A university insect laboratory needs to see what a large darkling beetle sees as it walks. Fixed cameras lose the animal under cover, and one facing only forward misses what it passes. The laboratory wants a wireless camera that rides on the beetle, can be steered left and right from a phone, and comes off again without harm.

The beetle weighs about 1.5 g. Its domed wing cases are about 12 mm wide and 24 mm long, and the legs must stay free. It climbs as well as walks, indoors and in the dry. The camera must save its charge while the beetle rests. It must be switched off and charged without taking it off the animal. The laboratory's chargers are for single 3.7 V lithium cells and have sockets of 1.27 mm pitch.

The department's workshop will build it by hand, with plain bench machines, a microscope and a soldering station.

| Requirement | Target or limit |
|---|---|
| Number a year | 20 |
| Mass carried | 1.0 g at most |
| Length × width, at any camera angle | 25 × 20 mm at most |
| Height above the wing cases | 12 mm at most |
| Picture | monochrome, 160 × 120 pixels, 5 frames a second |
| Radio link | ordinary phone, 5 m away |
| Steering | 60° in all, in 15° steps, also while climbing |
| Steering speed | 75° a second (one step a frame) |
| Payload to be steered | camera with optics, 24 mg |
| Draw while streaming | 18 mW |
| Running time, streaming | 2 hours |
| Resting beetle | streaming stops by itself |
| Conductor spacing on boards | IPC-2221 |
| Parts and bought-in work | €300 a unit |

The designer's answer:

Mass rules first. Two hours at 18 mW is 36 mWh, or 9.7 mAh at 3.7 V. A 12 mAh cell with its protection board weighs 0.5 g, so half the allowance is gone before there is a camera. Everything else must share the other half.

**Thirty degrees from a tenth of a millimetre**

The head has little to overcome. On a climbing beetle its 24 mg, 4.5 mm ahead of the pivot, asks at most 24 mg × 9.81 × 4.5 mm = 1.1 µN m. A geared motor 4 mm across and 10 mm long, at 6 g/cm³, would weigh 0.75 g, so it loses at once. A piezo bimorph weighs about 33 mg and holds its angle on trapped charge, but its tip hardly moves. I estimate 0.13 to 0.17 mm of free stroke at 250 V and 0.09 N blocked.

So I need a crank of about 0.16 mm. A pin joint is hopeless there: 0.01 mm of play would be 3.6° of pan. Flexures have no play. A cut edge can't set the crank either, since an error of 0.02 mm changes the ratio by 13%. I put two flexure films on the two faces of one plate, the rocker, and let its thickness set the distance: 0.125 mm of plate, two 0.0125 mm bonds and half of each film give 0.1575 mm. One film is the pivot. The other is a link, 0.55 mm between axes, to the blade's tip.

The films are 7.5 µm PET, 2.6 mm high, bending over 0.16 mm. With E = 3.5 GPa, EI is 0.00032 N mm². Thirty degrees then takes 0.00032 / 0.16 × 0.52 = 1.05 µN m a film, about 2.1 for the two that bend fully. Buckling starts at π²EI/L² = 0.12 N, above the blade's 0.09 N, so a head held at centre stalls the blade and doesn't fold the film. Driven across from a held end, the blade pushes 0.09 × (0.13 + 0.079) / 0.13 = 0.145 N, which can fold it; the gap must shrink to 0.14 mm, which bears 0.16 N. A 0.25 mm gap would buckle at 0.05 N.

Now the stroke. Thirty degrees moves the link 0.1575 × sin 30° = 0.079 mm. Films, camera tail and the head's weight ask 4.3 µN m, which on the shortened lever of 0.136 mm is 0.032 N. A weak blade yields 0.046 mm under that (0.13 mm / 0.09 N). The sum is 0.125 of 0.13 mm. That is too close to call; each blade must be measured first.

The blade is two 0.135 mm PZT plates on a 0.05 mm brass core. It is 1.7 mm high at the clamp and tapers to 0.6 mm. Stalled, its root carries 0.09 N × 9.94 mm = 0.9 N mm, which is 31 MPa on a 1.7 × 0.32 mm section, or 50 MPa from a held end; the ceramic's strength must be checked. The height falls more slowly than the moment, so the clamp is the worst place. Alumina cheeks spread the load there and insulate.

An upright blade would save length, but from a deck at 4 mm it would reach 13.9 mm, over the 12 mm limit. So it lies along the beetle, in a frame 11.35 mm long and 1.7 mm high: a channel of folded PET film between 0.08 mm aluminium skins. Rear ears hold the blade's root, potted in glue because the slots alone wouldn't bear a stall. The skins are anodised, but it is the cheeks, glue and varnish that insulate them from the live blade.

The camera board is 4.7 mm wide, too wide to sit on the hinge. Two 0.3 mm carbon rods carry it ahead, from a small web on the rocker.

**Two boards, a cell and an arm on one back**

The converter board is 10.7 mm long and the radio board 9.3 mm. End to end, behind a head that sweeps 6.15 mm from its pivot, they make 26 mm, which is too long. Stacked, the radio board would lie on the coil at 5.9 mm, and its accelerometer would reach 7.15 mm, while the arm's underside is at 6.95 mm. It would also cover the converter's pads. Side by side on a 12.5 mm deck they fit, and neither board covers the other's pads.

The arm stands on 0.4 mm carbon rods: one upright in front, one raked behind, and a brace that leans in from the right against sideways sway. The deck overhangs the cell at the rear, so the two rear rods stand in holes there, clear of the pouch. The front one is located by the converter board, and the deck is whole beneath it.

Below, the cell lies across the beetle on a thin base sheet and a saddle. Removable putty fills the room between the flat saddle and the domed wing cases. A three-pin header of 1.27 mm pitch carries a jumper as the switch. Its pins are minus, load and plus, so the jumper can't bridge the cell. With the jumper off, the outer pins take the charger. An accelerometer wakes the camera when the beetle moves.

The converter makes 250 V, and its live copper must keep 0.4 mm from other nets under varnish, as IPC-2221 asks. That is why the board widens under the arm.

**Wires that must not steer**

Nine conductors cross the hinge. Enamelled copper wire of 0.06 mm has an EI of 0.07 N mm²; nine of them would hold the head still. I use flat strands, 3 µm of copper on 7.5 µm PET, at 0.0001 N mm² each. They are 12.8 mm long, loop beside the hinge, and ask an estimated 1.1 µN m in all at full pan. They must be heat-set to their loop first; left flat, I estimate they would turn the head 5°. From a pad strip on the arm, nine fixed wires go down to the radio board.

**Twenty a year on one laser**

At this volume tooling can't pay: a €3,000 mould would put €150 on each unit for one part. So nearly every made part is flat and cut by laser. Plates are phenolic laminate and films PET, both from stock sheet; carbon laminate is stiffer, but the linkage's plates are 3.1 mm long at most. The hood is folded from 0.08 mm polycarbonate. Camera board, tail and pad strip could be one flexible circuit. I use small FR4 boards and a separate tail, which is cheaper in twenties and somewhat heavier. Ceramics, rods, lens, cell and chips are bought.

The linkage's five layers are cut as cards, pressed together on two pins and only then cut free, so the laser sets the gaps. The blade gets its wires on the bench. Linkage and blade go into the frame with the films flat; glue then fixes the tip where it lies, so slot play puts no error on the pan. Rods, camera and pad strip follow. Boards and arm are wired, flashed and calibrated on the bare deck. The cell comes last, and the header is soldered to its leads before it is glued, so no iron comes near the pouch. For service the jumper lifts off with tweezers and the pack peels off the beetle.

**What the numbers leave**

- Mass: met, under 1.0 g. My budget is 0.79 g; the rigid boards may bring it to about 0.87 g, to be weighed.
- Length and width: met, 20.1 × 16.4 mm of 25 × 20 mm, with the whip antenna and the head's full sweep.
- Height: met, 10.3 mm at the top of the front post.
- Payload: the camera comes to about 24 mg; steering it is to be tested, as below.
- Steering through 60° in 15° steps: to be tested. The sums close while climbing, but with only 4% of a weak blade's stroke in hand.
- 75° a second: to be tested. The head's inertia of 5 × 10⁻¹⁰ kg m² asks almost nothing; charging the blade takes an estimated 14 ms.
- Picture: to be tested. The sensor has 320 × 320 pixels.
- Draw: to be tested. I expect 4.5 mA, or 17 mW, if the firmware turns on the controller's step-down stage, whose small outside coils aren't drawn. Steering every frame adds at most 46 mW × 14 ms × 5/s = 3 mW and may miss 18 mW; the controller must then idle more.
- Running time: to be tested; 12 mAh × 3.7 V / 18 mW = 2.5 hours.
- Radio link: to be tested. The antenna is far short of a quarter wave and is trimmed on each unit.
- Stopping at rest: to be tested with the firmware.
- Switching on the beetle: met, by the jumper. Charging there: not shown. The end pins are 2.54 mm apart; the charger's socket, polarity and current must be checked.
- Board spacing: to be tested. The tracks aren't drawn yet, and must keep 0.4 mm.
- Twenty a year: not shown. Hand work needs no moulds, but its hours must be timed, and cutting bought in, as the brief lists no laser.
- Cost: not costed. Stock sheet, one laser, rigid boards and no tooling serve it. Quotes must be added up.
- Legs free: met as modelled, 4 mm below the pack.
- Removal without harm: to be tested, with the putty's pull.

Some weak spots stay open. There is no encoder, so each unit needs its five voltages calibrated. The blade keeps its charge for about a minute after the jumper is pulled, then the head drifts to centre; the firmware must drain it first. The build is open to dust and wet. Full pan strains the films by up to 1.3%, more at their roots, so their life must be tested, as must the tail's heat-setting.

design.py (build123d, millimetres) builds the pieces and their assembly, and ends with product, the parts list, where each made piece names the folder of its shop programs. Its other words: bodies: what moves as one, the first standing still; joins: how the copies of a body hold; joints: a tree, each at 0 in the pose drawn; holds_by: the pair that keeps a setting, or hand, or load; loops: pins that close a linkage; cables: drawn only; order: each copy with the way it comes from, and how far; show: about six seconds of the product at work; comes_out: pulls right out; prop: only held or worked on; flexes: a piece that bends as the hinge; yearly: how many are made in a year; spec: the ratings, loads, sizes and flows of such a product; drives: what moves each axis; tools: tool points with their payload. Part 1 of 2:

FILE: design.py
"""Wireless steerable camera for a darkling beetle: a piezo bimorph pans the camera through a linkage of three flexures.

The beetle walks toward -x. Heights in the pack are counted from the top of its wing cases.
"""

from math import asin, atan2, cos, degrees, hypot, radians, sin, tan

from build123d import *


# Laminates
skin_t = 0.08
plate_t = 0.2
hinge_t = 0.0075
backing_t = 0.025
bond_t = 0.0125  # half-mil sheet adhesive between a flexure film and what it carries
seat = hinge_t / 2 + bond_t
slot_play = 0.15  # of every cut slot and hole; what stands in it is set in a jig and glued
corner_r = 0.1
glue_gap = 0.02

# Beetle: rows are x, half width, underside, top; limb joints are x, distance from the centre line, height, radius
back = 12.0
beetle_y = 1.3
wing_rows = [(-5.4, 2.4, -7.4, -3.6), (-4.6, 3.8, -8.3, -0.9), (-3.2, 4.8, -8.8, -0.2), (-0.5, 5.6, -9.2, 0), (3.5, 6.1, -9.4, 0), (7.5, 6.2, -8.9, -0.1),
             (10.5, 5.7, -8.4, -0.5), (13, 4.7, -7.9, -1.4), (15, 3.5, -7.6, -2.9), (16.8, 2.0, -7.5, -5.0), (18.3, 0.3, -7.5, -7.0)]
thorax_rows = [(-11, 2.3, -6.0, -2.4), (-10.2, 3.4, -6.6, -1.8), (-8.8, 4.4, -7.8, -1.1), (-7.2, 4.7, -8.3, -0.6), (-5.6, 4.3, -7.6, -0.4), (-4.4, 3.5, -6.4, -0.5)]
head_rows = [(-13.4, 0.9, -7.6, -6.3), (-13, 1.7, -7.9, -5.0), (-12.2, 2.3, -7.6, -3.3), (-11.2, 2.4, -7.0, -2.5), (-9.8, 2.0, -5.9, -2.6)]
leg_joints = [
    [(-7.2, 1.4, -6.8, 0.85), (-8.6, 5.2, -5.3, 0.9), (-9.6, 7.4, -4.6, 0.6), (-12.2, 8.2, -7.6, 0.5), (-14.7, 8.8, -11.0, 0.55), (-17.4, 9.6, -11.8, 0.3)],
    [(-2.8, 1.6, -7.6, 0.85), (-1.0, 6.4, -6.8, 0.85), (1.0, 9.2, -5.3, 0.55), (1.9, 10.6, -8.2, 0.42), (1.8, 11.2, -11.2, 0.45), (1.7, 13.6, -11.8, 0.3)],
    [(0.6, 1.6, -8.0, 0.6), (3.4, 4.6, -8.7, 0.7), (10.5, 7.6, -8.1, 1.1), (13.6, 9.0, -7.4, 0.65), (17.2, 9.6, -8.5, 0.5), (22.6, 10.4, -11.4, 0.55), (27.6, 11.0, -11.8, 0.3)],
]
feeler_path = [(-12.2, 1.5, -6.2), (-16, 4.2, -6.3), (-18.9, 5.6, -7.6)]
feeler_rings, feeler_r = 20, (0.2, 0.32)

# Mount: saddle and base sheet rise toward the rear
mount_rake, saddle_z = 3, 0.25
saddle_l, saddle_w, saddle_x, saddle_y = 5.2, 12, -0.85, 2
putty_l, putty_w, putty_h = 5, 5.6, 1.2
base_l, base_w, base_t, base_x, base_y = 12.3, 6.4, 0.15, 1.55, 0.9

# Cell GM300910, lying across the beetle; its origin is in the top of its tape
cell_top = 3.85
cell_h = cell_top - saddle_z - (plate_t + base_t) / cos(radians(mount_rake))
cell_x, cell_w, cell_l, cell_right = 0.35, 8.7, 10, 6.2
cell_top_r, cell_low_r, cell_end_r = 0.9, 1.5, 0.8
seam_t, seam_h, seam_z, seam_out = 0.1, 1.0, -1.25, 0.2
tape_t, tape_edge = 0.05, 0.3
cell_left = cell_right - cell_l
tape_rows = [  # y, front, rear, drop of the top, rise of the bottom, radius at the top, radius at the bottom
    (tape_edge, -4.2, 4.9, 0, 0, 0.8, 1.4), (cell_left, -4.2, 4.9, 0, 0, 0.8, 1.4), (-5.2, -5.0, 4.95, 0, 0.05, 1.3, 1.5),
    (-6.3, -4.9, 4.85, 0.1, 0.25, 1.2, 1.3), (-6.8, -4.5, 4.5, 0.4, 0.6, 0.9, 0.9), (-7.0, -3.9, 4.0, 0.7, 0.9, 0.5, 0.5)]
tape_folds = [[(-3.7, -2.1), (-1.4, -2.3), (-2.4, -0.8)], [(-0.4, -0.8), (1.2, -2.15), (3.4, -0.8)]]
fold_rise, fold_slope = 0.15, 68
guard_l, guard_w, guard_t, guard_y, guard_z = 7, 2, 0.3, -5.3, -2.3  # protection board
guard_chip, guard_tab = (1.6, 1.4, 0.5), (1.2, 0.1)
lead_d, lead_hole = 0.5, 0.8
lead_runs = {"red": [(-1.6, -4.7, 1.3), (-4.7, -5.0, 1.35)], "black": [(-1.6, -5.5, 1.3), (-4.5, -5.9, 1.0)]}  # from the protection board to the holes in the tape

# Deck and boards
deck_t = 0.15
deck_front, deck_rear, deck_left, deck_right, deck_lobe_r = -4.0, 6.2, -6.5, 6.0, 0.7
deck_top = cell_top + deck_t
flex_t, converter_t = 0.25, 0.2
board_r = 0.5
converter_at = (1.55, -4.45)
converter_outline = [(-5.25, -2.55), (5.45, -2.55), (5.45, 2.55), (2.9, 2.55), (2.9, 3.7), (-5.25, 3.7)]  # wider under the arm, for 0.4 mm round all live copper
coil_at, coil_d, coil_h, coil_flange, coil_core, winding_d = (3.65, 0.8), 2.8, 1.7, 0.4, 1.1, 2.5
converter_pads = {"LEFT": (-4.5, -0.75), "RIGHT": (-3.3, 2.95), "BOOST": (-2.55, 2.95), "GND": (-0.9, 2.95), "SENSE": (1.7, 0.5), "VDD": (2.0, 2.95)}
blade_pads = {"GND": (0.45, 2.95), "HV": (0.7, -1.8), "CORE": (-3.05, -0.55)}
transistor_spots = {"boost": ((-1.2, 1.2), 0), "pnp": ((-1.5, -1.2), 180), "npn": ((-3.7, 0.95), 270)}  # place, and turn in degrees
transistor_size, transistor_span, transistor_pitch, transistor_lead = (1.25, 2, 1), 2.1, 1.3, (0.3, 0.12)  # SOT-323
capacitor_at, capacitor_size, capacitor_end = (1.3, -0.8), (2, 1.25, 1.25), 0.45  # 0805
diode_at, diode_size, diode_leads = (3.8, -1.65), (1.2, 0.8, 0.6), (1.6, 0.3, 0.12)  # SOD-523
radio_at = (2.35, 2.55)
radio_outline = [(-4.65, -2.95), (2.95, -2.95), (2.95, -0.85), (4.65, -0.85), (4.65, 2.3), (1.5, 2.3), (0.7, 2.95), (-4.65, 2.95)]
pad_pitch = 0.5
camera_nets = ["GND", "VDD", "SCL", "SDA", "MCLK", "FVLD", "LVLD", "D0", "PCLK"]
radio_camera_pads = {net: (-4 + i * pad_pitch, 2.35) for i, net in enumerate(camera_nets)}
radio_drive_pads = {"LEFT": (0.5, 2.35), **{net: (x, -2.35) for net, x in (("RIGHT", -0.3), ("BOOST", -0.8), ("SENSE", -1.3))}, "GND": (-3.65, -2.3), "VDD": (-4.15, -2.3)}
radio_supply_pads = {"VBAT": (-4.1, 1.1), "GND": (-4.1, 1.6)}
wire_d = 0.06  # 43 AWG enamelled copper
chip_at, chip_size, chip_balls = (-1.15, 0), (2.96, 3.23, 0.33), (2.6, 3.0, 0.12)
accelerometer_at, accelerometer_size = (3.38, 0.95), (2, 2, 1)
crystal_at, crystal_size, crystal_lid = (1.8, -1.6), (1.6, 2, 0.35), (1.35, 1.75, 0.1)
regulator_at, regulator_size = (-3.65, -0.3), (1, 1, 0.4)

# Antenna: three turns in a bead of glue, and a whip
antenna_at = (1.4, 1.35)
antenna_d = 0.1
helix_r, helix_pitch, helix_turns, antenna_leg = 0.4, 0.45, 3, 0.3
whip_r, whip_rise, whip_l, whip_droop, whip_end = 0.5, 28, 4.3, 62, 1.1
bead_r, bead_z, bead_foot_r = 0.95, 1.15, 0.55

# Header (1.27 mm pitch, 0.4 mm square pins) and its jumper; the header leans on the cell's shoulder
header_at, header_lean = (-5.25, 3.8, 3.1), 7
header_pitch, header_w, header_h, header_notch = 1.27, 2.1, 1.0, 0.15
pin_w, pin_up, pin_down, pin_point = 0.4, 3.0, 2.3, 0.1
header_glue_w, header_glue_l, header_gusset = 1.2, 3.4, 0.9
solder_r, solder_z, pad_solder_r = 0.45, -1.6, 0.15
jumper_z, jumper_l, jumper_w, jumper_h = 2.9, 2.45, 1.6, 2.8
jumper_skirt, jumper_waist, jumper_cap = 1.8, 0.12, 0.35
contact_l, contact_w, contact_h, contact_floor, contact_grip = 2.0, 0.7, 1.6, 0.2, 0.02

# Arm: axes
arm_z = 7.8
pan_x, pan_y, pan_range = -4.45, -3.9, 30
# At 250 V the blade's tip goes 0.13 to 0.17 mm free, or pushes 0.09 N blocked. 30 degrees take 0.08 mm at the link;
# with flexures and tail they ask 0.115 of the free stroke, and 0.125 with the head's weight when the beetle climbs.
rocker_t = 0.125
crank = rocker_t + 2 * seat  # the two films lie on the two faces of the rocker
link_x = pan_x + crank
link_l = 0.55
tip_flexure_y = pan_y + link_l
flexure_gap, flexure_h = 0.16, 2.6  # the films buckle at 0.11 N or more, so a held head stalls the blade; full pan bends them 1.3%, 2% at the root
blade_y, clamp_x = -2.9, 5.65

# Bimorph; its origin is in the face of the clamp
pzt_t, core_t = 0.135, 0.05
blade_t = 2 * pzt_t + core_t
taper_l, root_h, tip_h = 8.3, 1.7, 0.6
root_l, tail_l, tail_h, core_tab = 1.05, 1.8, 0.9, 0.35
tenon_h, tenon_l = 0.4, 0.15
insert_t, blade_setback = 0.1, 0.25  # both keep the live layers off the frame
root_t = blade_t + 2 * insert_t
root_dot, tail_dot = (-0.3, -0.3), (1.55, 0)  # where the wires are soldered on the left and the right face
shoulder_l = clamp_x - link_x - seat - plate_t
tip_glue_l, tip_glue_w, tip_glue_h, root_glue_t = 0.6, 0.7, 1.1, 0.2

# Frame: a channel of film between skins; its origin is at its front end
frame_x, frame_l, frame_h, wall_y = pan_x + seat, 11.35, root_h, -1.55
frame_t = 2 * skin_t + backing_t
fold_r = skin_t
wall_h = frame_h - 2 * frame_t
nose_l, nose_h = 0.9, 0.6
nose_glue_l, nose_glue_w, nose_glue_h = 0.4, 0.7, 1.3
wall_windows, window_h = [(0.35, 1.2), (1.95, 4.55), (5.2, 8.8), (10.2, 10.95)], 0.95
blade_offset = wall_y - frame_t - blade_y
rail_front_w, rail_waist, rail_bar = 0.85, (1.0, 0.4), 0.17
rail_rear_w = blade_offset - (root_t + slot_play) / 2
rail_windows = [(4.2, 7.0), (7.2, 8.9), (9.1, 9.8)]
ear_x, ear_w, ear_chamfer, ear_window = clamp_x - frame_x, 2.2, 0.2, (0.7, 0.35)
pivot_plate_l, pivot_windows, pivot_window = 2.65, (0.75, 1.55), (0.55, 1.1)
pivot_flare = (0.35, 0.8)  # the plate is as high as its flexure up to the first, and as the frame from the second
nose_offset = wall_y - frame_t / 2 - pan_y

# Linkage and rocker
tab_flare, tab_w, tab_h = -0.15, 0.35, 1.0
web_x, web_y, web_w, web_h = pan_x + crank / 2, -4.25, 0.9, 3.1
rocker_out = 0.1
rod_d, rod_l, rod_pitch, rod_z = 0.3, 4.7, 2.7, 7.9
rod_y = web_y - plate_t - rod_d / 2
rod_heights = [rod_z + side * rod_pitch / 2 for side in (1, -1)]
fillet_d, fillet_l, wetted_d, wetted_l, bed_d, bed_l = 0.8, 0.6, 0.38, 1.25, 0.5, 1.1
rod_hole = 0.4

# Camera; its origin is on the optical axis in the back of its board
camera_x, optic_z = -8.25, 8.05
camera_outline = [(2.0, 2.1), (-2.3, 2.1), (-2.7, 1.7), (-2.7, -1.8), (-2.2, -2.3), (1.1, -2.3), (2.0, -1.5)]
sensor_w, sensor_t, array_w, array_depth = 2.3, 0.6, 1.2, 0.02
ball_d, ball_h, ball_pitch = 0.25, 0.1, 0.5
spacer_t, spacer_bore, holder_w = 0.25, 1.4, 1.9
lens_d, lens_t, lens_r = 1.5, 0.8, 0.85
hood_w, aperture_d = 2.1, 0.35
hood_t = skin_t
hood_h = lens_t + glue_gap + hood_t  # the aperture lies on the lens's vertex
hood_flare = 0.15
spacer_z = flex_t + ball_h + sensor_t
lens_z = spacer_z + spacer_t

# Tail: 3 um of copper on the flexures' film, slit into nine strands, heat-set to their loop and sealed with 1 um of parylene. Each bends at 0.0001 N mm2; together they ask 1.1 uN m at full pan.
strand_d = 0.08
strand_l, strand_pitch, bundle_pitch, upper_strands = 12.8, 0.23, 0.13, 5
upper_loop, lower_loop = (1.2, 5.7), (0.6, 5.3)  # how far right a bundle swings, and how low it sags
strand_land = (0.4, 0.13)
tail_at = (-2.2, -0.05)
tail_pads = {net: (tail_at[0], tail_at[1] + (4 - i) * strand_pitch) for i, net in enumerate(camera_nets)}  # on the board's back
relief_w, relief_t, relief_edge = 0.7, 0.2, 0.15

# Pad strip at the end of the camera's tail
strip_at, strip_l, strip_w, strip_tail_x = (-1.3, 0.3), 2.4, 5.2, -0.7
strip_tail_pads = {net: (strip_tail_x, (4 - i) * strand_pitch) for i, net in enumerate(camera_nets)}
strip_wire_pads = {net: (0.7, (4 - i) * pad_pitch) for i, net in enumerate(camera_nets)}
gusset_w, gusset_r = 1.2, 2

# Posts: one upright in front, a raked one behind, and a brace that leans on the frame
post_d, post_l, rear_post_l = 0.4, 6.3, 5.9
post_y, post_z, post_rake = wall_y + post_d / 2, cell_top + deck_t / 2, 8
post_hole = post_d + slot_play
post_sunk = deck_t / 2 - post_d / 2 * sin(radians(post_rake))  # the raked posts end flush with the deck's underside
front_foot, rear_foot, brace_foot = (-2.8, post_y), (5.5, post_y), (5.92, 0.4)
brace_run, brace_rise = brace_foot[1] - wall_y, arm_z + wall_h / 2 - post_z
brace_lean = degrees(atan2(brace_run, brace_rise) - asin(post_d / 2 / hypot(brace_run, brace_rise)))
foot_r, foot_h, foot_sunk, knot_r = 0.55, 1.2, 0.2, 0.5
post_tilts = {"front": Rot(0, 0, 0), "rear": Rot(0, -post_rake, 0), "brace": Rot(brace_lean, 0, 0) * Rot(0, -post_rake, 0)}
knot_at = (brace_foot[0] - brace_rise * tan(radians(post_rake)) - post_d / 2, post_y, arm_z + wall_h / 2)

ON_FLOOR = (Align.CENTER, Align.CENTER, Align.MIN)


# ---- Places

def level(x, y, z):
    return Pos(x, y, back + z)


def along(x, y):
    """For upright sheets along the arm; their thickness runs to the left."""
    return Plane((x, y, back + arm_z), x_dir=(1, 0, 0), z_dir=(0, -1, 0)).location


def across(x, y):
    """For upright sheets across the arm; their thickness runs to the rear."""
    return Plane((x, y, back + arm_z), x_dir=(0, 1, 0), z_dir=(1, 0, 0)).location


def rail_at(z):
    return Plane((frame_x, wall_y - frame_t, back + arm_z + z), x_dir=(1, 0, 0), z_dir=(0, 0, -1)).location


def optic(z):
    return Plane((camera_x - z, rod_y, back + optic_z), x_dir=(0, -1, 0), z_dir=(-1, 0, 0)).location


def plies(inner, thickness):
    """A left and a right layer of the bimorph, on what is inner thick."""
    return [along(clamp_x, blade_y - inner / 2), along(clamp_x, blade_y + inner / 2 + thickness)]


def on_converter(at, turn=0):
    return converter_place * Pos(*at, converter_t) * Rot(0, 0, turn)


mount = level(0, 0, saddle_z) * Rot(0, -mount_rake, 0)
cell_place = level(0, 0, cell_top)
converter_place, radio_place = level(*converter_at, deck_top), level(*radio_at, deck_top)
antenna_place = radio_place * Pos(*antenna_at, flex_t)
strip_place = level(*strip_at, arm_z + frame_h / 2)
header_place = level(*header_at) * Rot(0, header_lean, 0)
jumper_place = header_place * Pos(0, header_pitch / 2, jumper_z)
rod_places = [level(camera_x, rod_y, z) * Rot(0, 90, 0) for z in rod_heights]
blade_place = along(clamp_x, blade_y)
blade_dots = {"HV": blade_place * Pos(*root_dot, blade_t / 2), "GND": blade_place * Pos(*tail_dot, -blade_t / 2) * Rot(180, 0, 0),
              "CORE": blade_place * Pos(tail_l + core_tab - pad_solder_r, 0, core_t / 2)}


def mirrored(half):
    """The corners of an outline that is symmetric about X, from those of its upper half."""
    return [*[(x, -y) for x, y in half], *half[::-1]]


# ---- Beetle

def segment(rows):
    """A body segment, lofted through ellipses."""
    with BuildPart() as part:
        for x, half, low, high in rows:
            with BuildSketch(Plane((x, 0, (low + high) / 2), x_dir=(0, 1, 0), z_dir=(1, 0, 0))):
                Ellipse(half, (high - low) / 2)
        loft()
    return part.part


def limb(joints):
    """Round sections at the joints, each square to the limb's mean heading there."""
    spots = [Vector(joint[:3]) for joint in joints]
    ways = [(b - a).normalized() for a, b in zip(spots, spots[1:])]
    side = ways[0].cross(ways[-1])
    with BuildPart() as part:
        for joint, at, before, after in zip(joints, spots, [ways[0], *ways], [*ways, ways[-1]]):
            with BuildSketch(Plane(at, x_dir=side.cross(before + after), z_dir=before + after)):
                Circle(joint[3])
        loft(ruled=True)
    return part.part


def softened(joints):
    """Cuts each corner of a limb into two."""
    cuts = [[p + (q - p) * share for p, q in zip(a, b)] for a, b in zip(joints, joints[1:]) for share in (0.15, 0.85)]
    return [joints[0], *cuts[1:-1], joints[-1]]


def make_beetle():
    with BuildPart() as beetle:
        for rows in (wing_rows, thorax_rows, head_rows):
            add(segment(rows))
        for side in (1, -1):
            for joints in leg_joints:
                add(limb(softened([(x, side * y, z, r) for x, y, z, r in joints])))
            feeler = Edge.make_three_point_arc(*[(x, side * y, z) for x, y, z in feeler_path])
            add(limb([(*feeler @ (i / feeler_rings), feeler_r[i % 2]) for i in range(feeler_rings + 1)]))
        split(bisect_by=Plane.XY.offset(-back))
    return beetle.part


# ---- Mount and cell

def make_putty():
    """Removable adhesive that fills the room between the flat saddle and the round back."""
    with BuildPart() as putty:
        with BuildSketch():
            RectangleRounded(putty_l, putty_w, putty_h)
        extrude(amount=-putty_h)
        wing_cases = (mount * Pos(saddle_x, beetle_y)).inverse() * level(0, beetle_y, 0)
        add(segment(wing_rows).moved(wing_cases), mode=Mode.SUBTRACT)
    return putty.part


def make_saddle():
    with BuildPart() as saddle:
        with BuildSketch():
            RectangleRounded(saddle_l, saddle_w, corner_r)
        extrude(amount=plate_t)
    return saddle.part


def make_base_sheet():
    """Its free end is the tab by which tweezers lift the pack."""
    with BuildPart() as sheet:
        with BuildSketch():
            RectangleRounded(base_l, base_w, corner_r)
        extrude(amount=base_t)
    return sheet.part


def cell_floor(x):
    return x * tan(radians(mount_rake)) - cell_h


def cell_section(row, inset):
    """The cell is thicker in front, where its leads lie under the tape."""
    y, front, rear, drop, rise, top_r, low_r = row
    front, rear, top = front + inset, rear - inset, -drop - inset
    with BuildSketch(Plane.XZ.offset(-y)) as section:
        Polygon(*[(x, cell_floor(x) + rise + inset) for x in (front, rear)], (rear, top), (front, top), align=None)
        low = section.vertices().sort_by(Axis.Y)[:2]
        fillet(section.vertices().sort_by(Axis.Y)[2:], top_r - inset)
        fillet([v for v in section.vertices() if any(v.distance(w) < glue_gap for w in low)], low_r - inset)
    return section.sketch


def make_pouch():
    """The foil pouch, with its two side seams folded up."""
    front, rear = cell_x - cell_w / 2, cell_x + cell_w / 2
    with BuildPart() as pouch:
        extrude(cell_section((cell_right, front, rear, tape_t, tape_t + glue_gap, cell_top_r, cell_low_r), 0), amount=cell_l, dir=(0, -1, 0))
        fillet(pouch.faces().sort_by(Axis.Y)[-1].edges(), cell_end_r)
        with Locations(*[(x, cell_right + (seam_out - cell_l) / 2, seam_z) for x in (front, rear)]):
            Box(2 * seam_t, cell_l + seam_out, seam_h)
    return pouch.part


def make_cell_guard():
    """The cell's protection board with its thermistor, on the two tabs"""
    reach = cell_left - guard_y
    with BuildPart() as guard:
        Box(guard_l, guard_w, guard_t, align=ON_FLOOR)
        with Locations((guard_l / 7, 0, guard_t)):
            with GridLocations(guard_l / 3, 0, 2, 1):
                Box(*guard_chip, align=ON_FLOOR)
        with Locations((0, reach / 2, guard_t - guard_tab[1])):
            with GridLocations(guard_l / 2, 0, 2, 1):
                Box(guard_tab[0], reach, guard_tab[1], align=ON_FLOOR)
    return guard.part


def make_tape():
    """Amber tape, folded shut over the protection board."""
    end = tape_rows[-1][0]
    closed = [*tape_rows[:-1], (end + tape_t, *tape_rows[-1][1:])]
    with BuildPart() as tape:
        loft([cell_section(row, 0) for row in tape_rows], ruled=True)
        loft([cell_section(row, tape_t) for row in closed], ruled=True, mode=Mode.SUBTRACT)
        for corners in tape_folds:
            with BuildSketch(Plane.XZ.offset(-end)):
                Polygon(*corners, align=None)
            extrude(amount=fold_rise, dir=(0, -1, 0), taper=fold_slope)
        for start, hole in lead_runs.values():
            with Locations(Plane(Vector(hole) - (0, 0, cell_top), z_dir=Vector(hole) - start)):
                Cylinder(lead_hole / 2, guard_w, mode=Mode.SUBTRACT)
    return tape.part


def make_deck():
    """Carries boards and arm while they are wired, and insulates them from the cell. It locates the two rear posts, and is whole under the front one, which stands over the pouch."""
    with BuildPart() as deck:
        with BuildSketch():
            with Locations(((deck_front + deck_rear) / 2, (deck_left + deck_right) / 2)):
                RectangleRounded(deck_rear - deck_front, deck_right - deck_left, corner_r)
            with Locations(brace_foot):
                Circle(deck_lobe_r)
            with Locations(rear_foot, brace_foot):
                Circle(post_hole / 2, mode=Mode.SUBTRACT)
        extrude(amount=deck_t)
    return deck.part


# ---- Boards and what stands on them

def make_converter_board():
    """Its hole locates the front post."""
    with BuildPart() as board:
        with BuildSketch() as outline:
            Polygon(*converter_outline, align=None)
            fillet(outline.vertices(), board_r)
            with Locations(Vector(front_foot) - converter_at):
                Circle(post_hole / 2, mode=Mode.SUBTRACT)
        extrude(amount=converter_t)
    return board.part


def make_radio_board():
    with BuildPart() as board:
        with BuildSketch() as outline:
            Polygon(*radio_outline, align=None)
            fillet(outline.vertices(), board_r)
        extrude(amount=flex_t)
    return board.part


def make_camera_board():
    """The rods go into its holes until they are flush in front."""
    with BuildPart() as board:
        with BuildSketch():
            Polygon(*camera_outline, align=None)
            with Locations(*[(0, z - optic_z) for z in rod_heights]):
                Circle(rod_hole / 2, mode=Mode.SUBTRACT)
        extrude(amount=flex_t)
    return board.part


def make_pad_strip():
    with BuildPart() as board:
        with BuildSketch():
            RectangleRounded(strip_l, strip_w, 2 * corner_r)
        extrude(amount=flex_t)
    return board.part


def make_strip_glue():
    """The strip lies across the whole rail; this gusset carries its overhang into both bars of the wall."""
    with BuildPart() as glue:
        with BuildSketch(Plane.YZ):
            with BuildLine():
                foot, toe = (0, -(frame_h + wall_h) / 2), (gusset_w, 0)
                Polyline((glue_gap, foot[1]), foot, (0, 0), toe, (gusset_w, -glue_gap))
                RadiusArc((gusset_w, -glue_gap), (glue_gap, foot[1]), -gusset_r)
            make_face()
        extrude(amount=strip_l / 2 - 2 * corner_r, both=True)
    return glue.part


def package(*layers):
    """A chip's package, its layers one on another."""
    with BuildPart() as part:
        for count, layer in enumerate(layers):
            with Locations((0, 0, sum(below[2] for below in layers[:count]))):
                Box(*layer, align=ON_FLOOR)
    return part.part


def make_radio_chip():
    return package(chip_balls, chip_size)


def make_accelerometer():
    return package(accelerometer_size)


def make_crystal():
    return package(crystal_size, crystal_lid)


def make_regulator():
    return package(regulator_size)


def make_diode():
    with BuildPart() as diode:
        Box(*diode_size, align=ON_FLOOR)
        chamfer(diode.faces().sort_by(Axis.Z)[-1].edges(), corner_r / 2)
        Box(*diode_leads, align=ON_FLOOR)
    return diode.part


def make_transistor():
    """The collector's lead points to +X."""
    (body_w, _, body_h), (lead_w, lead_t) = transistor_size, transistor_lead
    knee = body_w / 2 + lead_t
    with BuildPart() as transistor:
        Box(*transistor_size, align=ON_FLOOR)
        chamfer(transistor.faces().sort_by(Axis.Z)[-1].edges(), corner_r)
        for y, side in ((0, 1), (transistor_pitch / 2, -1), (-transistor_pitch / 2, -1)):
            with BuildSketch(Plane((0, y, 0), x_dir=(side, 0, 0), z_dir=(0, -side, 0))):
                Polygon((0, body_h / 2), (knee, body_h / 2), (knee, 0), (transistor_span / 2, 0), (transistor_span / 2, lead_t), (knee + lead_t, lead_t),
                        (knee + lead_t, body_h / 2 + lead_t), (0, body_h / 2 + lead_t), align=None)
            extrude(amount=lead_w / 2, both=True)
    return transistor.part


def make_capacitor():
    with BuildPart() as body:
        Box(capacitor_size[0] - 2 * capacitor_end, *capacitor_size[1:], align=ON_FLOOR)
        fillet(body.edges().filter_by(Axis.X), corner_r)
    return body.part


def make_capacitor_end():
    with BuildPart() as end:
        with Locations((capacitor_size[0] / 2, 0, 0)):
            Box(capacitor_end, *capacitor_size[1:], align=(Align.MAX, Align.CENTER, Align.MIN))
        fillet(end.edges().filter_by(Axis.X) + end.faces().sort_by(Axis.X)[-1].edges(), corner_r)
    return end.part


def make_coil_drum():
    with BuildPart() as drum:
        Cylinder(coil_core / 2, coil_h, align=ON_FLOOR)
        with Locations((0, 0, 0), (0, 0, coil_h - coil_flange)):
            Cylinder(coil_d / 2, coil_flange, align=ON_FLOOR)
        chamfer(drum.edges().sort_by(Axis.Z)[-1], corner_r)
    return drum.part


def make_coil_winding():
    with BuildPart() as winding:
        with BuildSketch(Plane.XZ) as section:
            with Locations((coil_core / 2, coil_flange)):
                Rectangle((winding_d - coil_core) / 2, coil_h - 2 * coil_flange, align=Align.MIN)
            fillet(section.vertices().group_by(Axis.X)[-1], 2 * corner_r)
        revolve(axis=Axis.Z)
    return winding.part


def make_antenna():
    """The helix starts on the board's feed pad; the whip leaves it toward the rear, over the accelerometer."""
    low, high = antenna_d / 2, antenna_d / 2 + helix_pitch * helix_turns
    with BuildPart() as antenna:
        with BuildSketch(Plane.YZ) as wire:
            with Locations((-helix_r, low)):
                Circle(antenna_d / 2)
        extrude(amount=-antenna_leg)
        sweep(wire.sketch, Edge.make_helix(helix_pitch, high - low, helix_r, (0, 0, low)).rotate(Axis.Z, -90), is_frenet=True)
        with BuildLine(Plane.XZ.offset(helix_r)) as whip:
            leg = Line((0, high), (antenna_leg, high))
            rise = JernArc(leg @ 1, leg % 1, whip_r, whip_rise)
            run = Line(rise @ 1, rise @ 1 + (rise % 1) * whip_l)
            droop = JernArc(run @ 1, run % 1, whip_r, -whip_droop)
            Line(droop @ 1, droop @ 1 + (droop % 1) * whip_end)
        with BuildSketch(Plane.YZ):
            with Locations((-helix_r, high)):
                Circle(antenna_d / 2)
        sweep(path=whip.line)
    return antenna.part


def make_antenna_bead():
    """The drop of glue that fixes the helix."""
    with BuildPart() as bead:
        with Locations((0, 0, bead_z)):
            Sphere(bead_r)
        Cylinder(bead_foot_r, bead_z, align=ON_FLOOR)
        add(make_antenna(), mode=Mode.SUBTRACT)
    return bead.part


def make_header_body():
    with BuildPart() as body:
        with BuildSketch() as outline:
            Rectangle(header_w, header_pitch)
            chamfer(outline.vertices(), header_notch)
            Rectangle(pin_w, pin_w, mode=Mode.SUBTRACT)
        with BuildSketch():
            with GridLocations(0, header_pitch, 1, 3):
                add(outline.sketch)
        extrude(amount=header_h)
    return body.part


def make_header_glue():
    """Fills the wedge between the header and the cell's shoulder, and runs under the header as a gusset that takes the push on the jumper."""
    here = header_place.inverse() * cell_place
    with BuildPart() as glue:
        with BuildSketch(Plane.XZ):
            rear = header_w / 2
            Polygon((pin_w, 0), (rear, -header_gusset), (rear + header_glue_w, -header_gusset), (rear + header_glue_w, header_h), (rear, header_h), (rear, 0), align=None)
        extrude(amount=header_glue_l / 2, both=True)
        add(make_pouch().moved(here), mode=Mode.SUBTRACT)
        split(bisect_by=Plane(here), keep=Keep.BOTTOM)
    return glue.part


def make_header_pin():
    with BuildPart() as pin:
        with Locations((0, 0, -pin_down)):
            Box(pin_w, pin_w, pin_down + header_h + pin_up, align=ON_FLOOR)
        chamfer(pin.edges().filter_by(Plane.XY), pin_point)
    return pin.part


def make_pin_solder():
    """The bead in which the wires end on a pin's tail."""
    with BuildPart() as bead:
        Sphere(solder_r)
        Box(pin_w, pin_w, 2 * solder_r, mode=Mode.SUBTRACT)
    return bead.part


def make_pad_solder():
    with BuildPart() as bead:
        Sphere(pad_solder_r)
        split(bisect_by=Plane.XY)
    return bead.part


def make_jumper():
    """Its cap stands over a waist, for tweezers."""
    with BuildPart() as jumper:
        Box(jumper_w, jumper_l, jumper_skirt, align=ON_FLOOR)
        Box(jumper_w - 2 * jumper_waist, jumper_l - jumper_waist, jumper_h, align=ON_FLOOR)
        with Locations((0, 0, jumper_h - jumper_cap)):
            Box(jumper_w - jumper_waist / 2, jumper_l - jumper_waist, jumper_cap, align=ON_FLOOR)
        fillet(jumper.edges().filter_by(Axis.Z).group_by(Axis.Z)[0], corner_r)
        with Locations((0, 0, contact_floor)):
            Box(contact_w, contact_l, contact_h, align=ON_FLOOR, mode=Mode.SUBTRACT)
        with GridLocations(0, header_pitch, 1, 2):
            Box(pin_w + corner_r, pin_w + corner_r, contact_floor, align=ON_FLOOR, mode=Mode.SUBTRACT)
    return jumper.part


def make_jumper_contact():
    """Two sprung sockets in one strip"""
    with BuildPart() as contact:
        with BuildSketch():
            Rectangle(contact_w, contact_l)
            Rectangle(pin_w - contact_grip, header_pitch + pin_w + corner_r, mode=Mode.SUBTRACT)
        extrude(amount=contact_h)
    return contact.part


# ---- Posts and rods: lengths of pultruded carbon rod

def rod(d, length):
    with BuildPart() as part:
        Cylinder(d / 2, length, align=ON_FLOOR)
    return part.part


def make_post():
    return rod(post_d, post_l)


def make_rear_post():
    return rod(post_d, rear_post_l)


def make_rod():
    return rod(rod_d, rod_l)


def make_foot_glue(post):
    """The cone of glue round a post's foot, which stands in a hole: the front one in the converter board, the raked ones in the deck."""
    with BuildPart() as drop:
        with Locations(Pos(0, 0, post_z - deck_top) * post_tilts[post] * Pos(0, 0, -foot_sunk)):
            Cone(foot_r, post_d / 2 + glue_gap, foot_h, align=ON_FLOOR)
            Cylinder(post_d / 2, foot_h, align=ON_FLOOR, mode=Mode.SUBTRACT)
        split(bisect_by=Plane.XY)
    return drop.part


def make_knot_glue():
    """The drop of glue that ties the brace to the rear post and the frame."""
    here = Pos(*knot_at).inverse()
    with BuildPart() as drop:
        Sphere(knot_r)
        with Locations(here * Pos(knot_at[0], wall_y, arm_z + frame_h / 2)):
            Box(frame_h, frame_h, frame_h, align=(Align.CENTER, Align.MAX, Align.MAX), mode=Mode.SUBTRACT)
        with Locations(here * Pos(*rear_foot, post_z) * post_tilts["rear"], here * Pos(*brace_foot, post_z) * post_tilts["brace"]):
            Cylinder(post_d / 2 + glue_gap, post_l, align=ON_FLOOR, mode=Mode.SUBTRACT)
    return drop.part


def make_rod_glue():
    """The fillet of glue where a rod meets the camera board."""
    with BuildPart() as drop:
        with BuildSketch(Plane.XZ):
            with BuildLine():
                Polyline((fillet_d / 2, 0), (rod_d / 2, 0), (rod_d / 2, wetted_l), (wetted_d / 2 - glue_gap / 2, wetted_l), (wetted_d / 2, fillet_l))
                RadiusArc((wetted_d / 2, fillet_l), (fillet_d / 2, 0), -2 * fillet_l)
            make_face()
        revolve(axis=Axis.Z)
    return drop.part


def make_web_glue():
    """The bead of glue that beds a rod on the rocker's web."""
    with BuildPart() as drop:
        Cylinder(bed_d / 2, bed_l)
        chamfer(drop.edges().filter_by(GeomType.CIRCLE), corner_r / 2)
        Cylinder((rod_d + glue_gap) / 2, bed_l, mode=Mode.SUBTRACT)
        split(bisect_by=Plane.XZ.offset(-rod_d / 2))
    return drop.part


# ---- Bimorph

def blade_outline(tail):
    """Every layer runs unbroken from the tenon at the tip, through the clamp, to the tail."""
    with BuildSketch() as blade:
        Polygon(*mirrored([(-shoulder_l - tenon_l, tenon_h / 2), (-shoulder_l, tenon_h / 2), (-shoulder_l, tip_h / 2), (-taper_l, tip_h / 2), (0, root_h / 2),
                           (root_l - blade_setback, root_h / 2), (root_l - blade_setback, tail_h / 2), (tail, tail_h / 2)]), align=None)
    return blade.sketch


def make_core():
    """The middle electrode, bare at its tail."""
    with BuildPart() as core:
        extrude(blade_outline(tail_l + core_tab), amount=core_t)
    return core.part


def make_pzt_plate():
    """A stalled blade bends it to 31 MPa at the clamp. Its outer electrode ends 0.8 short of the tip"""
    with BuildPart() as plate:
        extrude(blade_outline(tail_l), amount=pzt_t)
    return plate.part


def make_root_insert():
    """An alumina cheek on each face of the root: it spreads the clamp's load, insulates, and stops on the end of the rails' slots."""
    with BuildPart() as insert:
        with BuildSketch():
            Rectangle(root_l, root_h, align=(Align.MIN, Align.CENTER))
        extrude(amount=insert_t)
    return insert.part


def make_tip_glue():
    """The fillet of glue between the blade's tip and the tab."""
    with BuildPart() as drop:
        with BuildSketch():
            RectangleRounded(tip_glue_w, tip_glue_h, 2 * corner_r)
        with BuildSketch(Plane.XY.offset(tip_glue_l)):
            RectangleRounded(blade_t + corner_r, tip_h + corner_r, corner_r / 2)
        loft()
        Box(blade_t, tip_h, tip_glue_l, align=ON_FLOOR, mode=Mode.SUBTRACT)
    return drop.part


def make_root_glue():
    """Pots the blade's root in the rails' slots and against the wall; the slots alone wouldn't bear a stalled blade."""
    with BuildPart() as glue:
        with Locations((0, 0, -blade_offset)):
            Box(frame_l - ear_x, wall_h, blade_offset + root_t / 2 + root_glue_t, align=(Align.MIN, Align.CENTER, Align.MIN))
        Box(root_l, frame_h, root_t + slot_play, align=(Align.MIN, Align.CENTER, Align.CENTER))
        extrude(blade_outline(tail_l), amount=blade_t / 2, both=True, mode=Mode.SUBTRACT)
        with Locations((0, 0, blade_t / 2), (0, 0, -root_t / 2)):
            add(make_root_insert(), mode=Mode.SUBTRACT)
    return glue.part


# ---- Frame

def wall_outline():
    """The wall, with the nose that locates the pivot plate."""
    with BuildSketch() as wall:
        Polygon(*mirrored([(-nose_l, nose_h / 2), (0, nose_h / 2), (0, wall_h / 2), (frame_l, wall_h / 2)]), align=None)
    return wall.sketch


def rail_w(x):
    return rail_waist[1] + (rail_rear_w - rail_waist[1]) * (x - rail_waist[0]) / (ear_x - rail_waist[0])


def rail_outline():
    """A rail widens to the rear, and ends in the ear whose slot clamps the blade's root."""
    with BuildSketch() as rail:
        Polygon((0, 0), (frame_l, 0), (frame_l, ear_w), (ear_x, ear_w), (ear_x, rail_rear_w), rail_waist, (0, rail_front_w), align=None)
        chamfer(rail.vertices().group_by(Axis.Y)[-1], ear_chamfer)
        with Locations((ear_x, blade_offset)):
            Rectangle(root_l, root_t + slot_play, align=(Align.MIN, Align.CENTER), mode=Mode.SUBTRACT)
    return rail.sketch


def make_wall_skin():
    with BuildPart() as skin:
        with BuildSketch():
            add(wall_outline())
            for start, end in wall_windows:
                with Locations(((start + end) / 2, 0)):
                    RectangleRounded(end - start, window_h, corner_r, mode=Mode.SUBTRACT)
        extrude(amount=skin_t)
    return skin.part


def make_rail_skin():
    with BuildPart() as skin:
        with BuildSketch():
            add(rail_outline())
            with Locations(((ear_x + frame_l) / 2, ear_w - rail_bar - ear_window[1] / 2)):
                RectangleRounded(*ear_window, corner_r, mode=Mode.SUBTRACT)
        extrude(amount=skin_t)
        with BuildSketch() as windows:
            for start, end in rail_windows:
                Polygon((start, rail_bar), (end, rail_bar), (end, rail_w(end) - rail_bar), (start, rail_w(start) - rail_bar), align=None)
            fillet(windows.vertices(), corner_r)
        extrude(amount=skin_t, mode=Mode.SUBTRACT)
    return skin.part


def fold(length, radius, thickness):
    """A quarter bend along X that starts in the XY plane at y = 0 and turns up."""
    with BuildPart() as bend:
        with BuildSketch(Plane.XZ):
            Rectangle(length, thickness, align=Align.MIN)
        revolve(axis=Axis((0, 0, radius + thickness), (1, 0, 0)), revolution_arc=90)
    return bend.part


def make_frame_film():
    """Runs through wall and rails, and is their fold."""
    rise = fold_r + backing_t
    with BuildPart() as film:
        with Locations((0, wall_h / 2)):
            add(fold(frame_l, fold_r, backing_t))
        with BuildSketch(Plane((0, wall_h / 2 + rise, rise), x_dir=(1, 0, 0), z_dir=(0, -1, 0))):
            add(rail_outline())
        extrude(amount=backing_t)
        mirror(about=Plane.XZ)
        extrude(wall_outline(), amount=backing_t)
    return film.part


def make_nose_glue():
    """The fillet of glue round the frame's nose, in front of the pivot plate."""
    with BuildPart() as drop:
        with BuildSketch():
            RectangleRounded(nose_glue_w, nose_glue_h, 2 * corner_r)
        with BuildSketch(Plane.XY.offset(-nose_glue_l)):
            RectangleRounded(frame_t + corner_r, nose_h + corner_r, corner_r / 2)
        loft()
        Box(frame_t, nose_h, 2 * nose_glue_l, mode=Mode.SUBTRACT)
    return drop.part


# ---- Linkage: plates on film, which bends in the gaps between them
# Its five layers are cut as cards, pressed together on two pins, and only then cut free, so the laser sets the gaps
# In the press, PTFE shims in the cards' openings back every bond
# The two films run only one crank apart, so each has its skins on the outer side alone

def pivot_outline():
    with BuildSketch() as plate:
        Polygon(*mirrored([(flexure_gap / 2, flexure_h / 2), (pivot_flare[0], flexure_h / 2), (pivot_flare[1], frame_h / 2), (pivot_plate_l, frame_h / 2)]), align=None)
        chamfer(plate.vertices().group_by(Axis.X)[-1], ear_chamfer)
        with Locations((nose_offset, 0)):
            RectangleRounded(frame_t + slot_play, nose_h + slot_play, corner_r, mode=Mode.SUBTRACT)
    return plate.sketch


def rocker_outline():
    """From the flexures to the tab that goes through the web."""
    web = web_y - pan_y
    with BuildSketch() as rocker:
        Polygon(*mirrored([(web - plate_t - rocker_out, frame_h / 2), (web, frame_h / 2), (web, flexure_h / 2), (-flexure_gap / 2, flexure_h / 2)]), align=None)
    return rocker.sketch


def tab_outline():
    """It narrows to pass between the rails."""
    with BuildSketch() as tab:
        Polygon(*mirrored([(tip_flexure_y - blade_y + flexure_gap / 2, flexure_h / 2), (tab_flare, flexure_h / 2), (tab_w, tab_h / 2)]), align=None)
    return tab.sketch


def make_pivot_skin():
    with BuildPart() as skin:
        with BuildSketch():
            add(pivot_outline())
            with Locations(*[(x, 0) for x in pivot_windows]):
                RectangleRounded(*pivot_window, corner_r, mode=Mode.SUBTRACT)
        extrude(amount=plate_t)
    return skin.part


def make_pivot_film():
    with BuildPart() as film:
        with BuildSketch():
            add(pivot_outline())
            Rectangle(flexure_gap, flexure_h)
            add(rocker_outline())
        extrude(amount=hinge_t)
    return film.part


def make_rocker():
    """Its thickness sets the crank, so no cut edge has a part in the ratio."""
    with BuildPart() as rocker:
        extrude(rocker_outline(), amount=rocker_t)
    return rocker.part


def make_link_skin():
    with BuildPart() as skin:
        with BuildSketch():
            Rectangle(link_l - flexure_gap, flexure_h)
        extrude(amount=plate_t)
    return skin.part


def make_tip_tab():
    """The blade's tenon floats in its slot while the flat films hold the rocker at zero; glued so, the play puts no error on the pan."""
    with BuildPart() as tab:
        with BuildSketch():
            add(tab_outline())
            RectangleRounded(blade_t + slot_play, tenon_h + slot_play, corner_r, mode=Mode.SUBTRACT)
        extrude(amount=plate_t)
    return tab.part


def make_link_film():
    with BuildPart() as film:
        with BuildSketch():
            add(rocker_outline())
            with Locations((link_l / 2, 0)):
                Rectangle(link_l + flexure_gap, flexure_h)
            with Locations((blade_y - pan_y, 0)):
                add(tab_outline())
        extrude(amount=hinge_t)
    return film.part


def make_rocker_web():
    """Stands on the rocker's shoulders, and carries the rods."""
    with BuildPart() as web:
        with BuildSketch():
            with Locations((0, rod_z - arm_z)):
                RectangleRounded(web_w, web_h, corner_r)
            RectangleRounded(crank + hinge_t + slot_play, frame_h + slot_play, corner_r, mode=Mode.SUBTRACT)
        extrude(amount=plate_t)
    return web.part


# ---- Camera

def make_sensor():
    with BuildPart() as sensor:
        with GridLocations(ball_pitch, ball_pitch, 4, 4):
            Cylinder(ball_d / 2, ball_h, align=ON_FLOOR)
        with Locations((0, 0, ball_h)):
            Box(sensor_w, sensor_w, sensor_t, align=ON_FLOOR)
        with Locations((0, 0, ball_h + sensor_t - array_depth)):
            Box(array_w, array_w, array_depth, align=ON_FLOOR, mode=Mode.SUBTRACT)
    return sensor.part


def make_relief():
    """A bead of clear resin that pots the tail's strands on their pads, so that the solder takes no pull."""
    with BuildPart() as bead:
        with BuildSketch():
            RectangleRounded(relief_w, (len(camera_nets) - 1) * strand_pitch + 4 * relief_edge, relief_edge)
        extrude(amount=relief_t)
        fillet(bead.faces().sort_by(Axis.Z)[-1].edges(), corner_r / 2)
        with GridLocations(0, strand_pitch, 1, len(camera_nets)):
            Box(relief_w, strand_d + glue_gap, strand_d + glue_gap, align=ON_FLOOR, mode=Mode.SUBTRACT)
    return bead.part


def make_spacer():
    """At this aperture the lens is sharpest 0.56 behind its flat face. The sensor's cover glass counts 0.3 and the glue lines 0.01; this plate is picked by thickness, on live video."""
    with BuildPart() as spacer:
        with BuildSketch():
            Rectangle(sensor_w, sensor_w)
            Circle(spacer_bore / 2, mode=Mode.SUBTRACT)
        extrude(amount=spacer_t)
    return spacer.part


def make_lens_holder():
    """The lens is centred in it on live video, and glued; it carries the hood."""
    with BuildPart() as holder:
        with BuildSketch():
            RectangleRounded(holder_w, holder_w, corner_r)
            Circle((lens_d + slot_play) / 2, mode=Mode.SUBTRACT)
        extrude(amount=plate_t)
    return holder.part


def make_lens():
    with BuildPart() as lens:
        Cylinder(lens_d / 2, lens_t, align=ON_FLOOR)
        with BuildSketch(Plane.XZ):
            with Locations((0, lens_t - lens_r)):
                Circle(lens_r)
            split(bisect_by=Plane.YZ)
        revolve(axis=Axis.Z, mode=Mode.INTERSECT)
    return lens.part


hood_face = hood_w - 4 * hood_t


def hood_flap():
    """A side of the hood, from the end of its fold; it flares to close the corners, which black glue then seals."""
    half, length = hood_w / 2 - hood_t - glue_gap / 2, hood_h - 2 * hood_t
    with BuildSketch() as flap:
        Polygon((-hood_face / 2, 0), (hood_face / 2, 0), (half, hood_flare), (half, length), (-half, length), (-half, hood_flare), align=None)
    return flap.sketch


def make_hood():
    with BuildPart() as side:
        with Locations((-hood_face / 2, hood_face / 2)):
            add(fold(hood_face, hood_t, hood_t))
        with BuildSketch(Plane((0, hood_w / 2, 2 * hood_t), x_dir=(1, 0, 0), z_dir=(0, -1, 0))):
            add(hood_flap())
        extrude(amount=hood_t)
    with BuildPart() as hood:
        with BuildSketch():
            Rectangle(hood_face, hood_face)
            Circle(aperture_d / 2, mode=Mode.SUBTRACT)
        extrude(amount=hood_t)
        with PolarLocations(0, 4):
            add(side.part)
    return hood.part


# ---- Wiring

COPPER, AMBER = "#b5502a plastic", "#a8963c plastic"


def point(x, y, z):
    return [x, y, back + z]


def on(place, *at):
    """A point of a placed piece."""
    return list((place * Pos(*at)).position)


def cable(d, finish, *stations):
    """Stations are (body, point); the cable passes each one toward its neighbours."""
    spots = [Vector(at) for _, at in stations]
    legs = [(b - a).normalized() for a, b in zip(spots, spots[1:])]
    ways = [before + after for before, after in zip([legs[0], *legs], [*legs, legs[-1]])]
    return {"d": d, "finish": finish, "through": [[body, at, list(way.normalized())] for (body, at), way in zip(stations, ways)]}


def fixed(d, finish, *spots):
    return cable(d, finish, *[("frame", at) for at in spots])


def by(*spots):
    return [point(*at) for at in spots]


def pad(place, at, thickness):
    """A wire's end on a pad, and the point above it from which the wire comes down."""
    return [on(place, *at, thickness + rise) for rise in (0, 0.5)]


def cell_leads():
    """They loop round the cell's front corner to the header's tails: black to the inner pin, red behind the others to the outer one."""
    return [fixed(lead_d, "#17191c rubber", *by(*lead_runs["black"], (-5.7, -6.2, 2.1), (-5.7, -5.3, 3.4), (-5.55, -3.3, 3.5), (-5.45, 0, 2.4)),
                  on(header_place, 0, -header_pitch - pin_w / 2, solder_z)),
            fixed(lead_d, "#c8202a rubber", *by(*lead_runs["red"], (-5.65, -5.05, 2.15), (-5.7, -4.1, 2.9), (-5.45, -2.4, 2.8), (-5.2, 0, 1.8), (-4.7, 2.5, 1.1), (-4.65, 3.9, 1.1)),
                  on(header_place, (pin_w + lead_d) / 2, header_pitch, solder_z))]


def supply_wires():
    """From the header's middle pin, round the outer one, and from its inner pin."""
    return [fixed(wire_d, COPPER, on(header_place, -pin_w / 2, 0, solder_z), *by((-6.2, 4.5, 1.1), (-5.9, 5.7, 1.3), (-5.3, 6.1, 2.3), (-4.9, 6.1, 3.6), (-3.6, 5.0, 4.8)),
                  *pad(radio_place, radio_supply_pads["VBAT"], flex_t)[::-1]),
            fixed(wire_d, COPPER, on(header_place, -pin_w / 2, -header_pitch, solder_z), *by((-6.1, 2.0, 2.1), (-5.3, 1.4, 3.7), (-3.9, 2.0, 4.7), (-2.6, 3.7, 5.2)),
                  *pad(radio_place, radio_supply_pads["GND"], flex_t)[::-1])]


def drive_wires():
    """From the radio board, under the arm, to the converter."""
    for count, net in enumerate(radio_drive_pads):
        start, end = pad(radio_place, radio_drive_pads[net], flex_t), pad(converter_place, converter_pads[net], converter_t)
        rise, fall = [point(at[0], at[1] + side * 0.4, 6.1 - count * 0.1) for at, side in ((start[0], -1), (end[0], 1))]
        yield fixed(wire_d, COPPER, *start, rise, [(a + b) / 2 for a, b in zip(rise, fall)], fall, *end[::-1])

def blade_wires():
    """One rises to the left face at the root; two loop behind the arm, to the right face and the core of the tail, which stands clear of the frame."""
    routes = {"HV": [(2.7, -6.2, 5.8), (3.8, -5.1, 6.6), (4.9, -3.8, 7.3)],
              "GND": [(3.0, -2.1, 6.0), (6.0, -2.4, 6.35), (7.2, -2.1, 6.8), (7.3, -2.2, 7.6)],
              "CORE": [(-0.8, -5.0, 5.7), (2.0, -4.8, 6.1), (5.5, -4.4, 6.35), (7.2, -3.9, 6.4), (7.8, -3.5, 7.3)]}
    return [fixed(wire_d, COPPER, *pad(converter_place, blade_pads[net], converter_t), *by(*route), on(blade_dots[net], 0, 0, wire_d / 2)) for net, route in routes.items()]


def tail_strands():
    """The tail loops beside the hinge to the pad strip, in two bundles of equal length: the upper swings wider, the lower sags deeper."""
    for count, net in enumerate(camera_nets):
        x, y = tail_pads[net]
        end = on(strip_place, *strip_tail_pads[net], flex_t + strand_d / 2)
        fan = (4 - count) * bundle_pitch
        swing, sag = upper_loop if count < upper_strands else lower_loop
        height, side = optic_z + tail_at[1] + fan, strip_at[1] + fan
        yield cable(strand_d, AMBER, *[("head", on(optic(-strand_d / 2), x - run, y, 0)) for run in (0, relief_w / 2)],
                    ("head", point(camera_x + 0.1, -0.9, height)), ("head", point(-7.5, swing - 0.7, height - 0.15)),
                    ("frame", point(-5.6, swing, sag + 1.8 + fan * 0.6)), ("frame", point(-3.7, side + 0.5, sag + fan * 0.5)), ("frame", point(-2.55, side, sag + 0.7)),
                    ("frame", point(-3, end[1], 8.5)), ("frame", [end[0] - relief_w / 2, end[1], end[2]]), ("frame", end))


def camera_wires():
    """They arch from the pad strip down to the radio board."""
    for count, net in enumerate(camera_nets):
        start, end = on(strip_place, *strip_wire_pads[net], flex_t + wire_d / 2), pad(radio_place, radio_camera_pads[net], flex_t)
        x, y, wave = end[0][0], start[1], 0.3 * (count % 3 - 1)
        arch = by((0.5 + count * 0.08, y + 0.1, 9.35 + wave / 2), (1.3 + count * 0.2, y + 0.8, 8.4), (0.8 + x * 0.7 + wave, 2.4 + y * 0.5, 6.6), (x * 0.9 - wave, 4.2, 5.5))
        yield fixed(wire_d, COPPER, start, *arch, *end[::-1])


# ---- Product

def made(folder, material, finish, **more):
    return {"folder": folder, "material": material, "finish": finish, **more}


def carbon(folder):
    return made(folder, "phenolic laminate", "#26282a plastic")


def carbon_rod(d, length, grams):
    return {"bought": f"pultruded carbon-fibre rod {d}, cut to {length}", "material": "carbon fibre", "finish": "#26282a plastic", "grams": grams}


def transistor(name):
    return {"bought": f"{name}, SOT-323", "finish": "black plastic", "grams": 0.0055}


def foil(folder):
    return made(folder, "aluminium 5052-H32", "black anodised")


def drop(grams, finish="#2b2b28 plastic"):
    return {"bought": "cyanoacrylate resin, a drop", "material": "resin", "finish": finish, "grams": grams}


def put(copies, way, travel=3):
    return {"put": copies.split(", "), "from": way, "travel": travel}


def pour(copies):
    return {"put": copies.split(", "), "in_place": "poured"}


def glued(copy, *others):
    return [[copy, other, "glue"] for other in others]


def pair(name):
    return [f"{name}-1", f"{name}-2"]


UP, DOWN, LEFT, RIGHT, FRONT, REAR = [0, 0, 1], [0, 0, -1], [0, -1, 0], [0, 1, 0], [-1, 0, 0], [1, 0, 0]
CELL = "lithium polymer cell GM300910, 3.7 V 12 mAh, with protection board and thermistor"
COIL = "tapped drum inductor 6.2 uH / 300 uH, 2.8 x 1.7"
CAPACITOR = "ceramic capacitor 4.7 nF 450 V C0G, 0805"
HEADER = "pin header 1x3, 1.27 mm pitch, 1 A"
JUMPER = "jumper switch link, 1.27 mm pitch, 1 A"
RELIEF = {"bought": "clear epoxy resin, a drop, as the tail's strain relief", "material": "resin", "finish": "clear", "grams": 0.0003}
dots = [f"Pad solder-{n + 1}" for n in range(len(strip_wire_pads) + len(radio_camera_pads) + len(blade_dots))]
strip_dots, radio_dots, (left_dot, right_dot, core_dot) = dots[:len(camera_nets)], dots[len(camera_nets):-len(blade_dots)], dots[-len(blade_dots):]
pin_in = header_h + pin_up - jumper_z
pin_way = [sin(radians(header_lean)), 0, cos(radians(header_lean))]

product = {
    "name": "Beetle-mounted wireless steerable camera",
    "yearly": 20,
    "pieces": {
        "Beetle": {"bought": "live darkling beetle, the carrier", "prop": True, "finish": "#0e0e10 plastic", "grams": 1.5},
        "Putty": {"bought": "dab of removable adhesive", "material": "resin", "finish": "#141414 plastic", "grams": 0.012},
        "Saddle": made("saddle", "phenolic laminate", "#151515 plastic"),
        "Base sheet": made("base_sheet", "PET", "#a4a7aa plastic"),
        "Cell pouch": {"bought": CELL, "finish": "aluminium", "grams": 0.44},
        "Cell guard": {"bought": CELL, "finish": "#1f5a32 plastic", "grams": 0.04},
        "Cell tape": {"bought": CELL, "finish": "#a06e08 plastic", "grams": 0.02},
        "Deck": made("deck", "phenolic laminate", "#d5d6d0 plastic"),
        "Converter board": made("converter_board", "FR4", "#8a6a35 plastic"),
        "Coil drum": {"bought": COIL, "finish": "#4b4f55 plastic", "grams": 0.022},
        "Coil winding": {"bought": COIL, "material": "copper", "finish": "copper", "grams": 0.014},
        "Diode": {"bought": "fast rectifier diode RFU01SM4S, SOD-523, 450 V", "finish": "black plastic", "grams": 0.0014},
        "Boost transistor": transistor("n-channel transistor BSS138PW, 60 V"),
        "PNP transistor": transistor("PNP transistor PMSTA92, 300 V"),
        "NPN transistor": transistor("NPN transistor PMSTA42, 300 V"),
        "Capacitor": {"bought": CAPACITOR, "finish": "#a97c50 plastic", "grams": 0.009},
        "Capacitor end": {"bought": CAPACITOR, "finish": "nickel", "grams": 0.004},
        "Radio board": made("radio_board", "FR4", "#8a6a35 plastic"),
        "Radio chip": {"bought": "Bluetooth controller chip nRF52832-CIAA, 2.8 V 15 mW", "finish": "#59616e plastic", "grams": 0.0068},
        "Accelerometer": {"bought": "accelerometer and magnetometer chip LSM303, LGA-12, 2.8 V 0.3 mW", "finish": "black plastic", "grams": 0.009},
        "Crystal": {"bought": "quartz crystal 32 MHz, 2016", "finish": "nickel", "grams": 0.006},
        "Regulator": {"bought": "voltage regulator chip TPS7A2028, X2SON-4, 2.8 V 300 mA", "finish": "black plastic", "grams": 0.001},
        "Antenna": made("antenna", "copper", "copper"),
        "Antenna bead": {**drop(0.004, "#e6d3c0 plastic"), "bought": "cyanoacrylate resin, a large drop"},
        "Header body": {"bought": HEADER, "finish": "black plastic", "grams": 0.01},
        "Header glue": drop(0.003),
        "Header pin": {"bought": HEADER, "material": "brass C260", "finish": "brass", "grams": 0.008},
        "Pin solder": {"bought": "solder preform ring, as reflowed", "finish": "nickel", "grams": 0.0018},
        "Jumper": {"bought": JUMPER, "finish": "#e0242c plastic", "grams": 0.011},
        "Jumper contact": {"bought": JUMPER, "material": "phosphor bronze", "finish": "brass", "grams": 0.008},
        "Post": carbon_rod(post_d, post_l, 0.0012),
        "Rear post": carbon_rod(post_d, rear_post_l, 0.0011),
        "Front foot glue": drop(0.0002),
        "Rear foot glue": drop(0.0002),
        "Brace foot glue": drop(0.0002),
        "Knot glue": drop(0.0002),
        "Frame film": made("frame_film", "PET", "#e2c422 plastic"),
        "Wall skin": foil("wall_skin"),
        "Rail skin": foil("rail_skin"),
        "Bimorph core": made("bimorph_core", "brass C260", "brass", flexible=True),
        "PZT plate": {"bought": "piezo ceramic plate PZT-5H, electroded, 0.135 thick, 280 V, cut to size", "material": "ceramic", "finish": "#55544e plastic", "grams": 0.013},
        "Root insert": {"bought": "alumina root plate, 0.1 thick, cut to size", "material": "ceramic", "finish": "#625d54 plastic", "grams": 0.0007},
        "Root glue": drop(0.002),
        "Tip glue": drop(0.0001),
        "Nose glue": drop(0.0001),
        "Pivot film": made("pivot_film", "PET", "#e2c422 plastic", flexible=True),
        "Pivot skin": carbon("pivot_skin"),
        "Rocker": carbon("rocker"),
        "Link film": made("link_film", "PET", "#e2c422 plastic", flexible=True),
        "Tip tab": carbon("tip_tab"),
        "Link skin": carbon("link_skin"),
        "Rocker web": carbon("rocker_web"),
        "Rod": carbon_rod(rod_d, rod_l, 0.0005),
        "Rod glue": drop(0.0001),
        "Web glue": drop(0.0001),
        "Camera board": made("camera_board", "FR4", "#5e4c2c plastic"),
        "Image sensor": {"bought": "monochrome image sensor HM01B0, 320 x 320, 2.8 V 4 mW", "material": "glass", "finish": "#c4c6c4 plastic", "grams": 0.0067},
        "Spacer": carbon("spacer"),
        "Lens holder": carbon("lens_holder"),
        "Lens": {"bought": "plano-convex lens 1.5 mm, f 1 mm", "material": "glass", "finish": "clear", "grams": 0.0048},
        "Hood": made("hood", "PC", "#1d2021 plastic"),
        "Camera relief": RELIEF,
        "Strip relief": RELIEF,
        "Strip glue": drop(0.0012, "clear"),
        "Pad strip": made("pad_strip", "FR4", "#c9b765 plastic"),
        "Pad solder": {"bought": "solder ball 0.25, as reflowed", "finish": "nickel", "grams": 0.00005},
    },
    # A film or blade that bends is counted with one of the bodies that it ties together
    "bodies": {
        "frame": ["Saddle-1"],
        "blade": ["Bimorph core-1", *pair("PZT plate"), left_dot, right_dot, core_dot, "Tip tab-1", "Tip glue-1"],
        "link": ["Link film-1", "Link skin-1"],
        "head": ["Rocker-1", "Rocker web-1", *pair("Rod"), *pair("Rod glue"), *pair("Web glue"),
                 "Camera board-1", "Camera relief-1", "Image sensor-1", "Spacer-1", "Lens holder-1", "Lens-1", "Hood-1"],
        "jumper": ["Jumper-1", "Jumper contact-1"],
    },
